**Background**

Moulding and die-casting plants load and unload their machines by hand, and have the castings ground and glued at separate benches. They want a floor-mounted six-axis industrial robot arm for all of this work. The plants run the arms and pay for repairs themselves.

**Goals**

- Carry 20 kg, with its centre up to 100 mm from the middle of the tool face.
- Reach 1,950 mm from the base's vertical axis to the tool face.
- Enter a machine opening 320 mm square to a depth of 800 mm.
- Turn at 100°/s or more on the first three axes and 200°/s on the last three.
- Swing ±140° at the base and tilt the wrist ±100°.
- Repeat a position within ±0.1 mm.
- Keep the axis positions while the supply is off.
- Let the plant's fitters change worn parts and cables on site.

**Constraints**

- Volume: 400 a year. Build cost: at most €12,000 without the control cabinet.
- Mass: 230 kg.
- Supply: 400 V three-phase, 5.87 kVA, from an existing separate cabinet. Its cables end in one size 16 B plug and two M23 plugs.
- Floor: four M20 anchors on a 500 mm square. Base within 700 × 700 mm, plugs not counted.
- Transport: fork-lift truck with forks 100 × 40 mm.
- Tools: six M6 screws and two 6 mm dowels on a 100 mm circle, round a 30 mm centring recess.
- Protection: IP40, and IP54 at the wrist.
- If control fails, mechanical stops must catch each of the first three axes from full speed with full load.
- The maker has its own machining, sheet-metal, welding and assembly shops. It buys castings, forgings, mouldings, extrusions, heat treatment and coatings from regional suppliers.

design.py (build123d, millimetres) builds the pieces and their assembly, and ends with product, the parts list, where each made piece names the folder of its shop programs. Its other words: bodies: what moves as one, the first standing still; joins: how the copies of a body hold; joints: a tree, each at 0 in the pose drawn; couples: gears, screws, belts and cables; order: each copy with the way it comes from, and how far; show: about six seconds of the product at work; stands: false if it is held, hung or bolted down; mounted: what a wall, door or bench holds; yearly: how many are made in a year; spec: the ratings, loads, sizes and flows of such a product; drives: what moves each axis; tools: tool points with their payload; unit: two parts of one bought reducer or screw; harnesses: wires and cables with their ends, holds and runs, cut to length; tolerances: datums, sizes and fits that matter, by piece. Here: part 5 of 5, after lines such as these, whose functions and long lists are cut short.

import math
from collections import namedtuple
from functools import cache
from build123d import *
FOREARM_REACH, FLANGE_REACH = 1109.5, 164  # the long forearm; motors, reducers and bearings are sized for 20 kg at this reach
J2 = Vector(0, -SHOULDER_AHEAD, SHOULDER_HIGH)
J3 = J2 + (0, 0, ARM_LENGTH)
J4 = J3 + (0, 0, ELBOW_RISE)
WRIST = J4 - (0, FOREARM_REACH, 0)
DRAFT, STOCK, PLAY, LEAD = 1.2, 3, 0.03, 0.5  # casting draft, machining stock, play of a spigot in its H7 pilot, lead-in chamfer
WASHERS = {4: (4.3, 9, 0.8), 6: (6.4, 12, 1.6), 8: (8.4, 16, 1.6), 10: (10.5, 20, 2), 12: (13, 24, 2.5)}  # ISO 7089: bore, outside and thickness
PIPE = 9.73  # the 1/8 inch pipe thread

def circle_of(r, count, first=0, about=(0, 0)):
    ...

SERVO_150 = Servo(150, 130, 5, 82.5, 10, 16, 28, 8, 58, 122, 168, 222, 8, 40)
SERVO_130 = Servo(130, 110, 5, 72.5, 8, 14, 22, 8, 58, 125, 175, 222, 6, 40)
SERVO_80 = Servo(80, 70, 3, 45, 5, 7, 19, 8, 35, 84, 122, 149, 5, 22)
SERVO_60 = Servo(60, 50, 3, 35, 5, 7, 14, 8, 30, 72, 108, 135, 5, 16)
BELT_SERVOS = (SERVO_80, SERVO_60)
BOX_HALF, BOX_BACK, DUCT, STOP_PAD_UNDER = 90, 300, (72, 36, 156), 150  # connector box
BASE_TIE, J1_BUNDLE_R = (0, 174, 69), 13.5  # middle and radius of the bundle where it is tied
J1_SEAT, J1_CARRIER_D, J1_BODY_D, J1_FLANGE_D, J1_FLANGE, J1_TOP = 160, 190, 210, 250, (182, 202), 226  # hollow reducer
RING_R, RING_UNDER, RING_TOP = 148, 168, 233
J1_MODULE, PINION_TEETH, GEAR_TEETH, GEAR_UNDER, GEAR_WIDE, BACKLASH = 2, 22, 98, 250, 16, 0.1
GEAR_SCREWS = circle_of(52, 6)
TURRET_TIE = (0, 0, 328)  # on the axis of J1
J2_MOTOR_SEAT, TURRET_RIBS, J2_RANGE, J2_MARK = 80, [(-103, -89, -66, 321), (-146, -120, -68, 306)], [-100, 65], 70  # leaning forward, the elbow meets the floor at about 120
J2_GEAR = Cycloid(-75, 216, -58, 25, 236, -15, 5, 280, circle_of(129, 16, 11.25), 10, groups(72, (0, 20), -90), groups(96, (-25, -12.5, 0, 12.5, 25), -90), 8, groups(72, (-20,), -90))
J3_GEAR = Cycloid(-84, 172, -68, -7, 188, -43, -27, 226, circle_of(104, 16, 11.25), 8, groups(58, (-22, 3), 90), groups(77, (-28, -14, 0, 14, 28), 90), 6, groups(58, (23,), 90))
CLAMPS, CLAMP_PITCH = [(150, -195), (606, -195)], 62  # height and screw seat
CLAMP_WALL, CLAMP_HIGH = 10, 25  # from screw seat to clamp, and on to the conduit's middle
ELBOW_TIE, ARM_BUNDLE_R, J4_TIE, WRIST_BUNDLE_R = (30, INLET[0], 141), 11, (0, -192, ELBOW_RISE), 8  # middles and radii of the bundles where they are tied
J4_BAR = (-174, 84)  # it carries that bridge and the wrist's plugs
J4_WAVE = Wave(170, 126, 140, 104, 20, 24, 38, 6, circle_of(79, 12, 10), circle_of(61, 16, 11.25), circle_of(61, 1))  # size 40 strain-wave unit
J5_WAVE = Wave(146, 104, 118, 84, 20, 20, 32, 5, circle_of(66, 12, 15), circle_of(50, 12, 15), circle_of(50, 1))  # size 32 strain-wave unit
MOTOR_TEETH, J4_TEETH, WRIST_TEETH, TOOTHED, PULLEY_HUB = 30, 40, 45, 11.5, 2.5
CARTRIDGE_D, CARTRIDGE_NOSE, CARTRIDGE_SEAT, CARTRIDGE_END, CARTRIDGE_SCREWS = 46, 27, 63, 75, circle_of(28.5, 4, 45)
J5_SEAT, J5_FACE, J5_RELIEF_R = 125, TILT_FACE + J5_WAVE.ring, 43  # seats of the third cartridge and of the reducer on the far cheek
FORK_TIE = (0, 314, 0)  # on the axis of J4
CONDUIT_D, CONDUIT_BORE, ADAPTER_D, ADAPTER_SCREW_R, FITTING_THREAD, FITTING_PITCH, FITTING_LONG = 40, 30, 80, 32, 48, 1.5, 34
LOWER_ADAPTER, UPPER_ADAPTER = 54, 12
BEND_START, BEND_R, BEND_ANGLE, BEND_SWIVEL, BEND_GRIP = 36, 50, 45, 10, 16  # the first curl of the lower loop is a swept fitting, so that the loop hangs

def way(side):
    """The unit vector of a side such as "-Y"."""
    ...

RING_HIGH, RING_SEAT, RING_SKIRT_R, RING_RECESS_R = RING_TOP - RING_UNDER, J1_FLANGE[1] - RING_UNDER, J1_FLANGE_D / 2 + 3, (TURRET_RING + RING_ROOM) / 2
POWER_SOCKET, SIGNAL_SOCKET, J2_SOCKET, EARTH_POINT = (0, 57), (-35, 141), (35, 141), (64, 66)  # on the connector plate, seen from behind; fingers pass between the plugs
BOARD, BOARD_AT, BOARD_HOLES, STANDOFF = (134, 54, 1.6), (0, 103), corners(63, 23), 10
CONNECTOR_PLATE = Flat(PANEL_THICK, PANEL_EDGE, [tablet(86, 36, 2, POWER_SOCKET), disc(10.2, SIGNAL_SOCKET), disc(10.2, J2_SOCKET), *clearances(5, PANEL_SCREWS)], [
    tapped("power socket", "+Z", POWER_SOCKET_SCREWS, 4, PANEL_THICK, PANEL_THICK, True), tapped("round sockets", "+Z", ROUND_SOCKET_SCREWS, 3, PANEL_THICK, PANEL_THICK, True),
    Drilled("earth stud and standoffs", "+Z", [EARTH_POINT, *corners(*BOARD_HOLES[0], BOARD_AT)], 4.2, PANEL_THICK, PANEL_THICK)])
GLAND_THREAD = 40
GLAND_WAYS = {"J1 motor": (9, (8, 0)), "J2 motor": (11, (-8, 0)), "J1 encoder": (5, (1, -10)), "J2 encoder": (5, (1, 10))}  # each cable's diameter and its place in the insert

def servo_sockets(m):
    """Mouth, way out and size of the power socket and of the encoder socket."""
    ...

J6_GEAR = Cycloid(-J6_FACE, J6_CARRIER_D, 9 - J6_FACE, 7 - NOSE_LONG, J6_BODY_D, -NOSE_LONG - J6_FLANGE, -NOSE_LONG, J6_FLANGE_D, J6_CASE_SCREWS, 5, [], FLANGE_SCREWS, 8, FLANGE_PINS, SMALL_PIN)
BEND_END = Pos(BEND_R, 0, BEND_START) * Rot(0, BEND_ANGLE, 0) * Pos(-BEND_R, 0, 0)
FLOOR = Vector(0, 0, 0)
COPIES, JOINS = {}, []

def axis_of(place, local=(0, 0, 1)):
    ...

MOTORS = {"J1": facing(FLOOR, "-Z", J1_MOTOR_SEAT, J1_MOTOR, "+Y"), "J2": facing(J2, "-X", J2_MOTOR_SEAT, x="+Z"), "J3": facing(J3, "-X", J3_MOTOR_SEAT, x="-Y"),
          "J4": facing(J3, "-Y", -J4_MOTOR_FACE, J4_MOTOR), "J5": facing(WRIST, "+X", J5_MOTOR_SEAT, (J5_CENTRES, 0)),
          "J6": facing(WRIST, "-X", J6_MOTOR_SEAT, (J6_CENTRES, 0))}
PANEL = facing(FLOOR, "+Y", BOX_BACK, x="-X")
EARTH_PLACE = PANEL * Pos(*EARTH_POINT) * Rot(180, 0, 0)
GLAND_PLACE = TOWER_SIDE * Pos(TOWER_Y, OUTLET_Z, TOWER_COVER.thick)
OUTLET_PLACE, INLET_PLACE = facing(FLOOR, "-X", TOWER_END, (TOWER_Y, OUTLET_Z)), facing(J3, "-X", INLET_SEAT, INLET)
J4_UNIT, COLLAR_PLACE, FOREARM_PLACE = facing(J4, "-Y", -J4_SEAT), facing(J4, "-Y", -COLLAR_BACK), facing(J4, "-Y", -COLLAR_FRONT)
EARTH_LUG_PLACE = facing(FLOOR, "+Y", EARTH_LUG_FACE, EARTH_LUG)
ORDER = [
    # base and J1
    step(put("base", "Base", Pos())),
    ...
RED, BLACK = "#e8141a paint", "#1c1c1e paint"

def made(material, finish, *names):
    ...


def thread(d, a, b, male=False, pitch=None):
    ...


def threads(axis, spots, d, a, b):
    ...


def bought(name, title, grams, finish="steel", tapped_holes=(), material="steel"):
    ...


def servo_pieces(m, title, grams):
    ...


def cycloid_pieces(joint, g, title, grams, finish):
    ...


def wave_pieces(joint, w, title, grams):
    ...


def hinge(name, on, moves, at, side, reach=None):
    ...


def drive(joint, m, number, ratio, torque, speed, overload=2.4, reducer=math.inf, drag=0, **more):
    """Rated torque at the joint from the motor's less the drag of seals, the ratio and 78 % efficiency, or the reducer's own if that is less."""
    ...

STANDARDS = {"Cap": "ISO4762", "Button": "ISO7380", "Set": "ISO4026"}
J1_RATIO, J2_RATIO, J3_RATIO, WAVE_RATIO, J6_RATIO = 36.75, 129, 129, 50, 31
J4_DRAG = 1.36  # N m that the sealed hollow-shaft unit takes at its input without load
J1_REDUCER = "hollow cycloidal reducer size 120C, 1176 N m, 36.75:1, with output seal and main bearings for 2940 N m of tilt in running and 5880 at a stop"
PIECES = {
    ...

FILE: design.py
    **made("aluminium A356", RED, "Turret", "Upper arm", "Elbow", "Forearm", "Fork", "Tilt housing"),  # solution-treated, quenched and aged to T6 before machining
    **made("aluminium A356", BLACK, "Motor hood"),
    **made("PA6-GF30", "#232325 plastic", "J5 belt cover", "J6 belt cover"),
    **made("aluminium 6061-T6", BLACK, "J4 collar", "Lower conduit adapter", "Upper conduit adapter"),
    **made("aluminium 6061-T6", "aluminium", "J1 ring", "Motor pulley", "J4 motor pulley", "Wrist pulley", "J4 pulley"),
    **made("case-hardening steel 16MnCr5", "steel", "Centre gear", "Pinion", "Bevel shaft"),
    **made("steel C45", "steel", "J5 shaft", "Bearing cartridge", "Bearing spacer"),
    **made("steel C45", "blackened steel", "J1 sleeve", "Tool flange", "J1 stop", "J3 stop"),
    **made("alloy steel 42CrMo4", "blackened steel", "J1 dog"),  # quenched and tempered bar
    **made("steel C45", RED, "J2 stop"),
    **made("acetal (POM)", "white plastic", "J4 sleeve", "J1 liner"),
    **made("mild steel S235", BLACK, "Connector plate"),
    **made("steel DC01", BLACK, "Tower cover", "Elbow hatch", "Belt window cover"),
    **made("mild steel S235", "zinc steel", "Wrist motor plate", "J4 motor plate", "J4 motor bracket", "Pinion washer"),
    **made("steel DC01", "zinc steel", "Pulley flange", "Shaft washer", "Bottom cover"),  # the plated cover is earthed by its bare seat and its screws
    **made("mild steel S235", "blackened steel", "Dog plate", "Zero pointer"),
    **made("foam", "black rubber", "Cover gasket"),  # soft closed-cell EPDM
    **made("rubber NBR", "#b8861c rubber", "Stop buffer", "Shoulder buffer", "Arm buffer"),  # 90 Shore A
    **made("FR4", "green plastic", "Encoder board"),
    **servo_pieces(SERVO_150, "AC servo motor, frame 150, 400 V 5 kW 12 A, 15.9 N m at 3000 rpm, 4500 rpm top, with shaft seal, 24 V brake and 17-bit absolute encoder", 17000),
    **servo_pieces(SERVO_130, "AC servo motor, frame 130, 400 V 2.4 kW 6 A, 7.7 N m at 3000 rpm, 4500 rpm top, with shaft seal, 24 V brake and 17-bit absolute encoder", 9800),
    **servo_pieces(SERVO_80, "AC servo motor, frame 80, 400 V 750 W 2.6 A, 2.39 N m at 3000 rpm, 5000 rpm top, with 24 V brake and 17-bit absolute encoder", 3100),
    **servo_pieces(SERVO_60, "AC servo motor, frame 60, 400 V 400 W 1.5 A, 1.27 N m at 3000 rpm, 5000 rpm top, with 24 V brake and 17-bit absolute encoder", 1700),
    **bought("J1 reducer case", J1_REDUCER, 6200),
    **bought("J1 reducer carrier", J1_REDUCER, 12000),
    **bought("J1 reducer input", J1_REDUCER, 1800, "steel", threads("Z", GEAR_SCREWS, 6, GEAR_UNDER + 3, GEAR_UNDER - 11)),
    **cycloid_pieces("J2", J2_GEAR, "cycloidal reducer size 160, 1568 N m, 129:1, with main bearings and output seal", (6500, 19400, 500), "blackened steel"),
    **cycloid_pieces("J3", J3_GEAR, "cycloidal reducer size 80, 784 N m, 129:1, with main bearings and output seal", (3500, 9300, 300), "blackened steel"),
    **cycloid_pieces("J6", J6_GEAR, "cycloidal reducer size 6, 58 N m, 31:1, with main bearings and output seal", (850, 1600, 50), "steel"),
    **wave_pieces("J4", J4_WAVE, "hollow-shaft strain wave reducer size 40, 50:1, sealed, with crossed-roller bearing for 849 N m of tilt in running and 5400 static", (2200, 2100, 1100)),
    **wave_pieces("J5", J5_WAVE, "strain wave reducer size 32, 50:1, sealed, with crossed-roller bearing", (1400, 1300, 450)),
    **bought("J4 belt", "toothed belt HTD 350-5M-10", 15, "black rubber", material="rubber"),
    **bought("J5 belt", "toothed belt HTD 635-5M-10", 26, "black rubber", material="rubber"),
    **bought("J6 belt", "toothed belt HTD 500-5M-10", 20, "black rubber", material="rubber"),
    **bought("Bearing 6001 inner ring", "ball bearing 6001-2RS C3, 12 x 28 x 8", 8),
    **bought("Bearing 6001 outer ring", "ball bearing 6001-2RS C3, 12 x 28 x 8", 14),
    **bought("Bearing 6814 inner ring", "ball bearing 6814-2RS C3, 70 x 90 x 10", 50),
    **bought("Bearing 6814 outer ring", "ball bearing 6814-2RS C3, 70 x 90 x 10", 85),
    **bought("Lip seal", "radial shaft seal 60 x 75 x 8, NBR", 22, "black rubber", material="rubber NBR"),
    **bought("Shaft seal", "radial shaft seal 16 x 24 x 7, NBR", 3, "black rubber", material="rubber NBR"),
    **bought("Sealing cap", "bore sealing cap 24 x 4, NBR on a steel cup", 3, "black rubber", material="rubber NBR"),
    **{name: {"bought": f"ORING {name.split()[-1]}x2", "material": "rubber NBR"} for name in COPIES if name.startswith("O ring")},
    **{name: {"bought": f"parallel key DIN 6885 A {name.split()[-1]}", "material": "steel", "finish": "steel"} for name in COPIES if name.startswith("Key")},
    **{name: {"bought": f"{STANDARDS[name.split()[0]]} {name.split()[-1]}" + " 12.9" * name.startswith("Cap")} for name in COPIES if " screw " in name},
    **{name: {"bought": f"hardened dowel pin ISO 8734 {name.split()[-1]}", "material": "steel", "finish": "steel"} for name in COPIES if name.startswith("Dowel")},
    **{name: {"bought": f"hardened and ground diamond dowel pin {name.split()[-1]}, shank m6, head f7", "material": "steel", "finish": "steel"} for name in COPIES if name.startswith("Diamond")},
    **{f"Washer M{size}": {"bought": f"ISO7089 M{size}"} for size in WASHERS},
    "Nut M4": {"bought": "ISO4032 M4"},
    **bought("Seal washer M5", "bonded seal washer 5.7 x 9 x 1", 0.3, "zinc steel"),
    **bought("Cover spacer", "spacer sleeve 4.3 x 6 x 6", 0.7, "zinc steel"),
    **bought("Lock washer", "serrated lock washer DIN 6798 A 4.3", 0.2, "zinc steel"),
    **bought("Earth stud", "self-clinching earth stud M4, knurled", 1.5, "zinc steel", [thread(4, (0, 0, 0), (0, 0, 11), True)]),
    "Standoff": {"bought": f"STANDOFF M3x{STANDOFF}"},
    **bought("Grease plug", "hexagon socket screw plug M8 with bonded seal", 7, "zinc steel", [thread(8, (0, 0, 0), (0, 0, -8), True)]),
    **bought("Drain plug", "hexagon socket taper plug DIN 906 R1/8", 4, "blackened steel", [thread(PIPE, (0, 0, 0), (0, 0, -8), True)]),
    **bought("Conduit fitting", "straight conduit fitting M48 x 1.5 for 40 mm corrugated conduit", 45, "black plastic", [thread(FITTING_THREAD, (0, 0, 0), (0, 0, -11), True, FITTING_PITCH)], "PA6"),
    **bought("Swept fitting", "swivelling 45 degree swept fitting M48 x 1.5 for 40 mm corrugated conduit", 110, "black plastic", [thread(FITTING_THREAD, (0, 0, 0), (0, 0, -11), True, FITTING_PITCH)], "PA6"),
    **bought("Fitting washer", "sealing washer M48", 2, "white plastic", material="PA6"),
    **bought("Conduit clamp", "two-piece clamp for 40 mm conduit with M5 inserts", 40, "black plastic", threads("Z", circle_of(CLAMP_PITCH / 2, 2), 5, 0, 16), "PA6"),
    **bought("Gland", "split cable gland M40 x 1.5 with a slit sealing insert for four cables: 11, 9, 5 and 5 mm", 55, "black plastic", [thread(GLAND_THREAD, (0, 0, 0), (0, 0, -11), True, 1.5)], "PA6"),
    **bought("Gland nut", "lock nut M40 x 1.5", 8, "black plastic", [thread(GLAND_THREAD, (0, 0, 5), (0, 0, 0), False, 1.5)], "PA6"),
    **bought("Power socket", "heavy-duty bulkhead connector size 16 B, 500 V, 32 crimp contacts of 16 A for 0.14 to 4 mm2, two PE terminals", 260, "grey paint", material="aluminium"),
    **bought("Signal socket", "M23 flange connector, 17 crimp contacts", 45, "steel", material="brass"),
    **bought("J2 socket", "M23 power flange connector, 630 V, 6 crimp contacts of 30 A for up to 4 mm2", 50, "steel", material="brass"),
}
for name, long in (("Lower conduit adapter", LOWER_ADAPTER), ("Upper conduit adapter", UPPER_ADAPTER)):
    PIECES[name]["threads"] = [thread(FITTING_THREAD, (0, 0, long), (0, 0, long - UPPER_ADAPTER), False, FITTING_PITCH)]

TOLERANCES = {  # the large pilots are gauged on the machine and cut to size
    "Turret": {"features": [{"at": [0, 0, RING_TOP - 1], "d": 2 * RING_R, "size": "H7"}, {"at": list(J2 + (J2_GEAR.back, 0, 0)), "d": J2_GEAR.body_d, "size": "H7"}]},
    "J1 ring": {"features": [{"at": [0, 0, RING_HIGH - 1], "d": 2 * RING_R - PLAY, "size": "h7"}]},
    "Upper arm": {"features": [{"at": [J2_GEAR.face + 1, 0, 0], "d": J2_GEAR.carrier_d, "size": "H7"}]}}

BODIES = {}
for name, listed in COPIES.items():
    for number, (body, _) in enumerate(listed, 1):
        BODIES.setdefault(body, []).append(f"{name}-{number}")


# ================================================================ the arm's harness
# Supply rails, all from the cabinet, which fuses them, and whose safety relay takes both drive power and brake supply away at an emergency stop:
#   drive 2, 400 V three-phase   J2 socket, 30 A, pins 1 to 4 (U, V, W, PE), to motor 2: 12 A, 27 at the peak
#   the other five drives        power socket, 16 A, six pins each in the same order: J1 and J3 6 A, 12 at the peak; J4 2.6 A, 4.7 at the peak; J5 and J6 1.5 A, 3.6 at the peak
#   brake outputs, 24 V          the fifth and sixth pin of each motor: J1 to J3 0.9 A, J4 0.4 A, J5 and J6 0.3 A
#   protective earth             the power socket's two PE terminals, numbered 33 and 34, to the connector plate and to the base
#   encoder supply, 5 V 0.6 A    signal socket, through the fuse of the encoder board, with one RS-485 pair from each encoder to its drive
#   back-up, 3.6 V               two lithium cells on the encoder board keep the encoders' turn counts
#   screens                      those of the encoder cables have a net of their own, apart from 0 V, earthed by a standoff of the board and led on by pin 15 of the signal socket;
#                                those of the J1 and J2 motor cables are clamped in the shells of their M23 plugs
MOTOR_WIRING = {"J1": (SERVO_130, 1, ("power", 0), 1.5, 6, 0.9), "J2": (SERVO_150, 1, ("J2 power", 0), 2.5, 12, 0.9), "J3": (SERVO_130, 2, ("power", 6), 1.5, 6, 0.9),
                "J4": (SERVO_80, 1, ("power", 12), 0.5, 2.6, 0.4), "J5": (SERVO_60, 1, ("power", 18), 0.5, 1.5, 0.3), "J6": (SERVO_60, 2, ("power", 24), 0.5, 1.5, 0.3)}
PANEL_INSIDE = CONNECTOR_PLATE.thick - 10


def spot_on(place, *local):
    return [round(v, 2) for v in (place * Pos(*local)).position]


def led(origin, *points):
    """Points along which the fitter leads a run."""
    return [spot_on(Pos(origin), *p) for p in points]


ENDS = {"power": {"on": "Connector plate-1", "drawn": "Power socket-1", "by": "heavy-duty 34", "at": spot_on(PANEL, *POWER_SOCKET, PANEL_INSIDE), "out": [0, -1, 0], "amps": 16, "fitted_in_place": True},
        "J2 power": {"on": "Connector plate-1", "drawn": "J2 socket-1", "by": "M23 6", "at": spot_on(PANEL, *J2_SOCKET, PANEL_INSIDE), "out": [0, -1, 0], "amps": 30, "fitted_in_place": True},
        "earth": {"on": "Earth stud-1", "by": "ring M4", "at": spot_on(EARTH_PLACE, 0, 0, 4), "out": [0.6, 0, -0.8], "row": [0, -1, 0]},
        "base earth": {"on": "Base-1", "by": "ring M4", "at": spot_on(EARTH_LUG_PLACE, 0, 0, 0.8), "out": [0, 0, 1], "row": [0, 1, 0]}}
WIRES, CABLES = [["PE", f"power.{pin}", f"{end}.1", "4 mm2 flex green-yellow"] for pin, end in ((33, "earth"), (34, "base earth"))], []
WRIST_ENDS, WRIST_WIRES, WRIST_CABLES = {}, [], []
for name, plug, y, z in (("wrist power", "Micro-Fit 2x6", 19, 4), ("wrist signal", "Micro-Fit 2x7", 11, 16)):  # parted through the hatch to change the J4 belt or take the forearm off; their tie to the bar is not listed
    pair = {"on": "Elbow-1", "by": plug, "at": spot_on(Pos(J3), 76, J4_BAR[0] + y, J4_BAR[1] + z), "row": [0, 1, 0]}
    ENDS[name] = pair | {"out": [1, 0, 0], "mates": f"Wrist harness.{name}"}
    WRIST_ENDS[name] = pair | {"out": [-1, 0, 0], "mates": f"Arm harness.{name}"}
for n, (joint, (m, number, socket, mm2, amps, brake_amps)) in enumerate(MOTOR_WIRING.items()):
    in_wrist, housings = joint in ("J5", "J6"), ("Micro-Fit 2x3", "Micro-Fit 2x4") if m in BELT_SERVOS else ("M23 6", "M17 7")
    for use, plug, (mouth, out, _) in zip(("motor", "encoder"), housings, servo_sockets(m)):
        (WRIST_ENDS if in_wrist else ENDS)[f"{joint} {use}"] = {
            "on": f"Servo {m.frame} {'brake' if mouth.Z > -m.brake else 'encoder'}-{number}", "by": plug, "at": spot_on(MOTORS[joint], *mouth),
            "out": list(axis_of(MOTORS[joint], out)), "row": list(axis_of(MOTORS[joint], out.cross(way("+Y")))), "fitted_in_place": True, "keyed": "by length and marker sleeve"}
    ENDS[f"{joint} input"] = {"board": "Encoder board-1", "ref": f"J{n + 1}", "keyed": "by marker sleeve"}
    leads = [(f"{phase}{n + 1}", mm2, colour, amps) for phase, colour in zip("UVW", ("red", "white", "black"))] + [("PE", mm2, "green-yellow", 0)]
    leads += [(f"BRAKE{n + 1}{pole}", 0.5, colour, brake_amps) for pole, colour in (("+", "brown"), ("-", "blue"))]
    cores = [("+5V", "red", 0.1), ("GND", "black", 0.1), (f"SD{n + 1}_P", "blue", 0.02), (f"SD{n + 1}_N", "white", 0.02), ("VBAT", "brown", 0.001), ("SCREEN", "grey", 0)]  # the last is the sleeved drain wire
    start, middle, end = (*socket, f"{joint} input", 0), ("wrist power", 6 * (n - 4), "wrist signal", 6 * (n - 4)), (f"{joint} motor", 0, f"{joint} encoder", 0)
    for wires, cables, a, b in ((WIRES, CABLES, start, middle), (WRIST_WIRES, WRIST_CABLES, middle, end)) if in_wrist else ((WIRES, CABLES, start, end),):
        if b[0] in GLAND_WAYS:  # outside the castings it has a jacket and a screen; both end behind the gland, so that only its cores twist with J1
            jacket, (d, spot) = f"{joint} jacket", GLAND_WAYS[b[0]]
            ENDS[jacket] = {"by": "strip", "body": "turret", "at": spot_on(GLAND_PLACE, *spot, -14), "along": [-1, 0, 0]}
            cables.append({"kind": f"4x{mm2} + 2x0.5 screened robot cable, 600 V, PUR jacket", "d": d, "from": jacket, "to": b[0],
                           "cores": [[net, str(pin), str(pin), f"{colour} {size} mm2", load] for pin, (net, size, colour, load) in enumerate(leads, 1)]})
            b = (jacket, *b[1:])
        wires += [[net, f"{a[0]}.{a[1] + pin}", f"{b[0]}.{b[1] + pin}", f"{size} mm2 flex 600 V {colour}", load] for pin, (net, size, colour, load) in enumerate(leads, 1)]
        cables.append({"kind": "6x0.14 screened robot cable, twisted pairs", "d": 5, "from": a[2], "to": b[2],
                       "cores": [[net, str(a[3] + pin), str(b[3] + pin), colour, load] for pin, (net, colour, load) in enumerate(cores, 1)]})
WRIST_ENDS["J6 encoder"]["after"] = "Servo 60 encoder-2"  # plugged before the motor goes into the fork

OUTLET_END = COPIES["Swept fitting"][0][1] * BEND_END
HOLDS = {
    "base": {"tie": "Base-1", "at": list(BASE_TIE), "along": [0, -1, 0]},
    **{f"{name} gland": {"by": "Gland-1", "at": spot_on(GLAND_PLACE, *spot, 21), "along": [1, 0, 0]} for name, (_, spot) in GLAND_WAYS.items()},
    "turret": {"tie": "Turret-1", "at": list(TURRET_TIE), "along": [0, 0, 1], "after": "@connector plate"},
    "outlet": {"by": "Swept fitting-1", "at": spot_on(OUTLET_END, 0, 0, BEND_GRIP - 6), "along": list(axis_of(OUTLET_END))},
    **{name: {"by": f"Conduit clamp-{k + 1}", "at": spot_on(Pos(J2), seat + CLAMP_WALL + CLAMP_HIGH, 0, z), "along": [0, 0, 1]} for k, (name, (z, seat)) in enumerate(zip(("arm foot", "arm head"), CLAMPS))},
    "inlet": {"by": "Conduit fitting-1", "at": spot_on(INLET_PLACE, 0, 0, UPPER_ADAPTER + 24), "along": [1, 0, 0]},
    "elbow": {"tie": "Elbow-1", "at": spot_on(Pos(J3), *ELBOW_TIE), "along": [1, 0, 0]}}
WRIST_HOLDS = {
    "before J4": {"tie": "Elbow-1", "at": spot_on(Pos(J3), *J4_TIE), "along": [0, -1, 0]},
    "fork": {"tie": "Fork-1", "at": spot_on(Pos(WRIST), *FORK_TIE), "along": [0, -1, 0], "after": "J6 belt-1"}}


def run(cover, *via):
    return {"via": list(via), "cover": cover}


CONDUIT = f"conduit {CONDUIT_BORE}"
RUNS = [
    run("braid", "power", 190, "base"),  # with slack to tilt the plate out and change the cells, all plugs staying in
    run("braid", "J2 power", 215, "base"),
    ["power", 90, "earth"],
    ["power", 170, "base earth"],
    *[[f"{joint} input", 190 if joint in ("J1", "J6") else 225, "base"] for joint in MOTOR_WIRING],
    run("sleeve", "base", 392, *led(FLOOR, (0, 100, 72), (0, 30, 104), (0, 2, 170)), "turret"),  # one sleeved, greased bundle hangs free of floor and walls, and twists with J1
    *[run("braid", "turret", 105, *led(FLOOR, (22, y, 366)), f"{joint} jacket") for joint, y in (("J1", 8), ("J2", -4))],
    *[[f"{joint} jacket", 35, f"{joint} motor gland"] for joint in ("J1", "J2")],
    *[["turret", 135, *led(FLOOR, (28, 3, z)), f"{joint} encoder gland"] for joint, z in (("J1", 360), ("J2", 370))],
    ["J1 motor gland", 270, *led(FLOOR, (165, 40, 338), (135, 92, 340), (86, 103, 395)), "J1 motor"],
    ["J1 encoder gland", 320, *led(FLOOR, (175, 40, 324), (140, 122, 340), (84, 137, 405)), "J1 encoder"],
    ["J2 motor gland", 330, *led(FLOOR, (165, 10, 365), (160, 30, 435), (105, -10, 475), (112, -66, 478)), "J2 motor"],
    ["J2 encoder gland", 285, *led(FLOOR, (160, 3, 390), (112, -25, 465), (125, -72, 508)), "J2 encoder"],
    run("braid", "turret", 290, *led(FLOOR, (-40, 5, 372), (-140, 3, 346), (-195, 3, 346)), "outlet"),
    run(CONDUIT, "outlet", 620, *led(FLOOR, (-320, -70, 275), (-310, -140, 320), (-250, -170, 410), (-185, -172, 500)), "arm foot"),
    run(CONDUIT, "arm foot", 460, "arm head"),
    run(CONDUIT, "arm head", 425, *led(J3, (-186, 0, -6), (-210, -15, 83), (-190, -35, 162), (-134, -52, 194)), "inlet"),
    ["inlet", 130, "elbow"],
    run("braid", "elbow", 130, "J3 motor"),
    ["elbow", 120, "J3 encoder"],
    run("braid", "elbow", 220, *led(J3, (100, -56, 155), (130, -90, 200), (105, -123, 215)), "J4 motor"),
    ["elbow", 200, *led(J3, (95, -52, 152), (135, -62, 190), (105, -91, 215)), "J4 encoder"],
    run("braid", "elbow", 230, *led(J3, (105, -62, 134), (135, -112, 112)), "wrist power"),
    ["elbow", 230, *led(J3, (105, -62, 142), (135, -112, 124)), "wrist signal"]]
WRIST_RUNS = [
    ["wrist power", 89, "before J4"],
    ["wrist signal", 88, "before J4"],
    run("braid", "before J4", 636, *led(J4, (0, -300, 0), (0, -550, 0)), "fork"),  # twists along the axis of J4
    run("braid", "fork", 93, "J5 motor"),
    ["fork", 88, "J5 encoder"],
    run("braid", "fork", 164, *led(WRIST, (10, 262, -34), (24, 226, -40)), "J6 motor"),
    ["fork", 174, *led(WRIST, (22, 262, -33), (45, 226, -40)), "J6 encoder"]]
SIGNAL_NETS = [("+5V_IN", "red", 0.6), ("GND", "black", 0.6)] + [(f"SD{n}_{pole}", colour, 0.02) for n in range(1, 7) for pole, colour in (("P", "blue"), ("N", "white"))] + [("SCREEN", "grey", 0)]
HARNESSES = [
    {"name": "Signal lead", "after": "Encoder board-1",
     "ends": {"socket": {"on": "Connector plate-1", "drawn": "Signal socket-1", "by": "M23 17", "at": spot_on(PANEL, *SIGNAL_SOCKET, PANEL_INSIDE), "out": [0, -1, 0]},
              "board": {"board": "Encoder board-1", "ref": "J7"}},
     "runs": [{"via": ["socket", 65, *led(FLOOR, (37, BOX_BACK - 40, 133)), "board"], "cover": "twisted"}],
     "wires": [[net, f"socket.{pin}", f"board.{pin}", f"AWG26 {colour}", load] for pin, (net, colour, load) in enumerate(SIGNAL_NETS, 1)]},
    # It is threaded, tied and earthed while the connector plate and the tower cover still hang loose
    {"name": "Arm harness", "after": "@tower cover", "ends": ENDS, "holds": HOLDS, "runs": RUNS, "wires": WIRES, "cables": CABLES},
    {"name": "Wrist harness", "after": "@tower cover", "ends": WRIST_ENDS, "holds": WRIST_HOLDS, "runs": WRIST_RUNS, "wires": WRIST_WIRES, "cables": WRIST_CABLES}]

product = {
    "name": "Six-axis industrial robot arm",
    "yearly": 400,
    "pieces": PIECES,
    "bodies": BODIES,
    "joins": JOINS,
    "tolerances": TOLERANCES,
    "joints": [
        hinge("J1", "base", "turret", (0, 0, J1_FLANGE[1]), "+Z", [-155, 155]),
        hinge("J2", "turret", "upper arm", J2 + (J2_GEAR.flange, 0, 0), "-X", J2_RANGE),
        hinge("J3", "upper arm", "elbow", J3 + (J3_GEAR.flange, 0, 0), "-X", [-75, 110]),
        hinge("J4", "elbow", "forearm", J4_UNIT.position - (0, 12, 0), "-Y", [-180, 180]),
        hinge("J5", "forearm", "wrist", WRIST, "-X", [-115, 115]),
        hinge("J6", "wrist", "flange", WRIST + (0, J6_GEAR.flange, 0), "-Y", [-360, 360]),
        hinge("J1 input", "turret", "J1 input", (0, 0, GEAR_UNDER), "+Z"),
        hinge("J1 rotor", "turret", "J1 rotor", MOTORS["J1"].position, "+Z"),
        hinge("J2 rotor", "turret", "J2 rotor", MOTORS["J2"].position, "-X"),
        hinge("J3 rotor", "elbow", "J3 rotor", MOTORS["J3"].position, "-X"),
        hinge("J4 input", "elbow", "J4 input", J4_UNIT.position, "-Y"),
        hinge("J4 rotor", "elbow", "J4 rotor", MOTORS["J4"].position, "-Y"),
        hinge("J5 input", "forearm", "J5 input", WRIST + (J5_SEAT, 0, 0), "-X"),
        hinge("J5 rotor", "forearm", "J5 rotor", MOTORS["J5"].position, "-X"),
        hinge("J6 input", "wrist", "J6 input", WRIST - (0, CARTRIDGE_SEAT, 0), "-Y"),
        hinge("J6 cross shaft", "wrist", "J6 cross shaft", WRIST - (CARTRIDGE_SEAT, 0, 0), "-X"),
        hinge("J6 rotor", "forearm", "J6 rotor", MOTORS["J6"].position, "-X")],
    "couples": [
        {"follows": "J1 input", "drive": "J1", "ratio": -J1_RATIO, "between": ["J1 reducer input-1", "J1 reducer carrier-1"], "unit": True},
        {"follows": "J1 rotor", "drive": "J1 input", "ratio": -GEAR_TEETH / PINION_TEETH, "between": ["Pinion-1", "Centre gear-1"]},
        {"follows": "J2 rotor", "drive": "J2", "ratio": J2_RATIO, "between": ["J2 input gear-1", "J2 reducer carrier-1"], "unit": True},
        {"follows": "J3 rotor", "drive": "J3", "ratio": -J3_RATIO, "between": ["J3 input gear-1", "J3 reducer carrier-1"], "unit": True},
        {"follows": "J4 input", "drive": "J4", "ratio": WAVE_RATIO + 1, "between": ["J4 wave generator-1", "J4 circular spline-1"], "unit": True},
        {"follows": "J4 rotor", "drive": "J4 input", "between": ["J4 motor pulley-1", "J4 pulley-1"], "belt": "J4 belt-1"},
        {"follows": "J5 input", "drive": "J5", "ratio": -WAVE_RATIO, "between": ["J5 wave generator-1", "J5 flexspline-1"], "unit": True},
        {"follows": "J5 rotor", "drive": "J5 input", "between": ["Motor pulley-1", "Wrist pulley-1"], "belt": "J5 belt-1"},
        {"follows": "J6 input", "drive": "J6", "ratio": J6_RATIO, "between": ["J6 input gear-1", "J6 reducer carrier-1"], "unit": True},
        {"follows": "J6 cross shaft", "drive": "J6 input", "ratio": -1, "between": ["Bevel shaft-2", "Bevel shaft-1"]},
        {"follows": "J6 rotor", "drive": "J6 cross shaft", "between": ["Motor pulley-2", "Wrist pulley-2"], "belt": "J6 belt-1"}],  # this rotor also turns 1.5 times J5
    # With 20 kg at full reach, 100 off the flange, the controller ramps one of J1 to J3 in 0.5 s, and two or three together in 0.8 s.
    # The bearings of J1 and J4 then bear 2800 and 810 N m of tilt at most, and J4 holds 59 N m.
    "drives": [
        drive("J1", SERVO_130, 1, J1_RATIO * GEAR_TEETH / PINION_TEETH, 7.7, 110, 2),
        drive("J2", SERVO_150, 1, J2_RATIO, 15.9, 140, 2.25, 1568),
        drive("J3", SERVO_130, 2, J3_RATIO, 7.7, 134, 2),
        drive("J4", SERVO_80, 1, (WAVE_RATIO + 1) * J4_TEETH / MOTOR_TEETH, 2.39, 273, drag=J4_DRAG * MOTOR_TEETH / J4_TEETH),
        drive("J5", SERVO_60, 1, WAVE_RATIO * WRIST_TEETH / MOTOR_TEETH, 1.27, 240),
        drive("J6", SERVO_60, 2, J6_RATIO * WRIST_TEETH / MOTOR_TEETH, 1.27, 375, **{"with": "J5"})],
    "tools": [{"on": "Tool flange-1", "at": list(WRIST - (0, FLANGE_REACH, 0)), "payload_kg": 20}],
    "harnesses": HARNESSES,
    "order": ORDER,
    "show": [
        {"move": {"J1": -60, "J2": -40, "J3": -5, "J5": -45}, "seconds": 1.7},
        {"move": {"J2": -55, "J3": 0, "J5": -35, "J6": 90}, "seconds": 0.8},
        {"move": {"J1": 0, "J2": 10, "J3": 10, "J4": -90, "J5": -60, "J6": -90}, "seconds": 1.7},
        {"move": {"J1": 100, "J2": -30, "J3": 30, "J4": 95, "J5": 60, "J6": 280}, "seconds": 2.1},
        {"move": {"J1": 0, "J2": 0, "J3": 0, "J4": 0, "J5": 0, "J6": 0}, "seconds": 2.1}],
    "stands": False,
    "mounted": ["Base-1"],
    # The watts are the cabinet's 5.87 kVA; the body is IP40 and the wrist IP54
    "spec": {"grams": 230000, "volts": 400, "watts": 5870, "ip": 40, "mates": [["Tool flange-1", "PCD 100"]],
             "loads": [{"on": "Tool flange-1", "newtons": 200, "way": [0, 0, -1], "at": list(WRIST - (0, FLANGE_REACH, 0))}]},
}
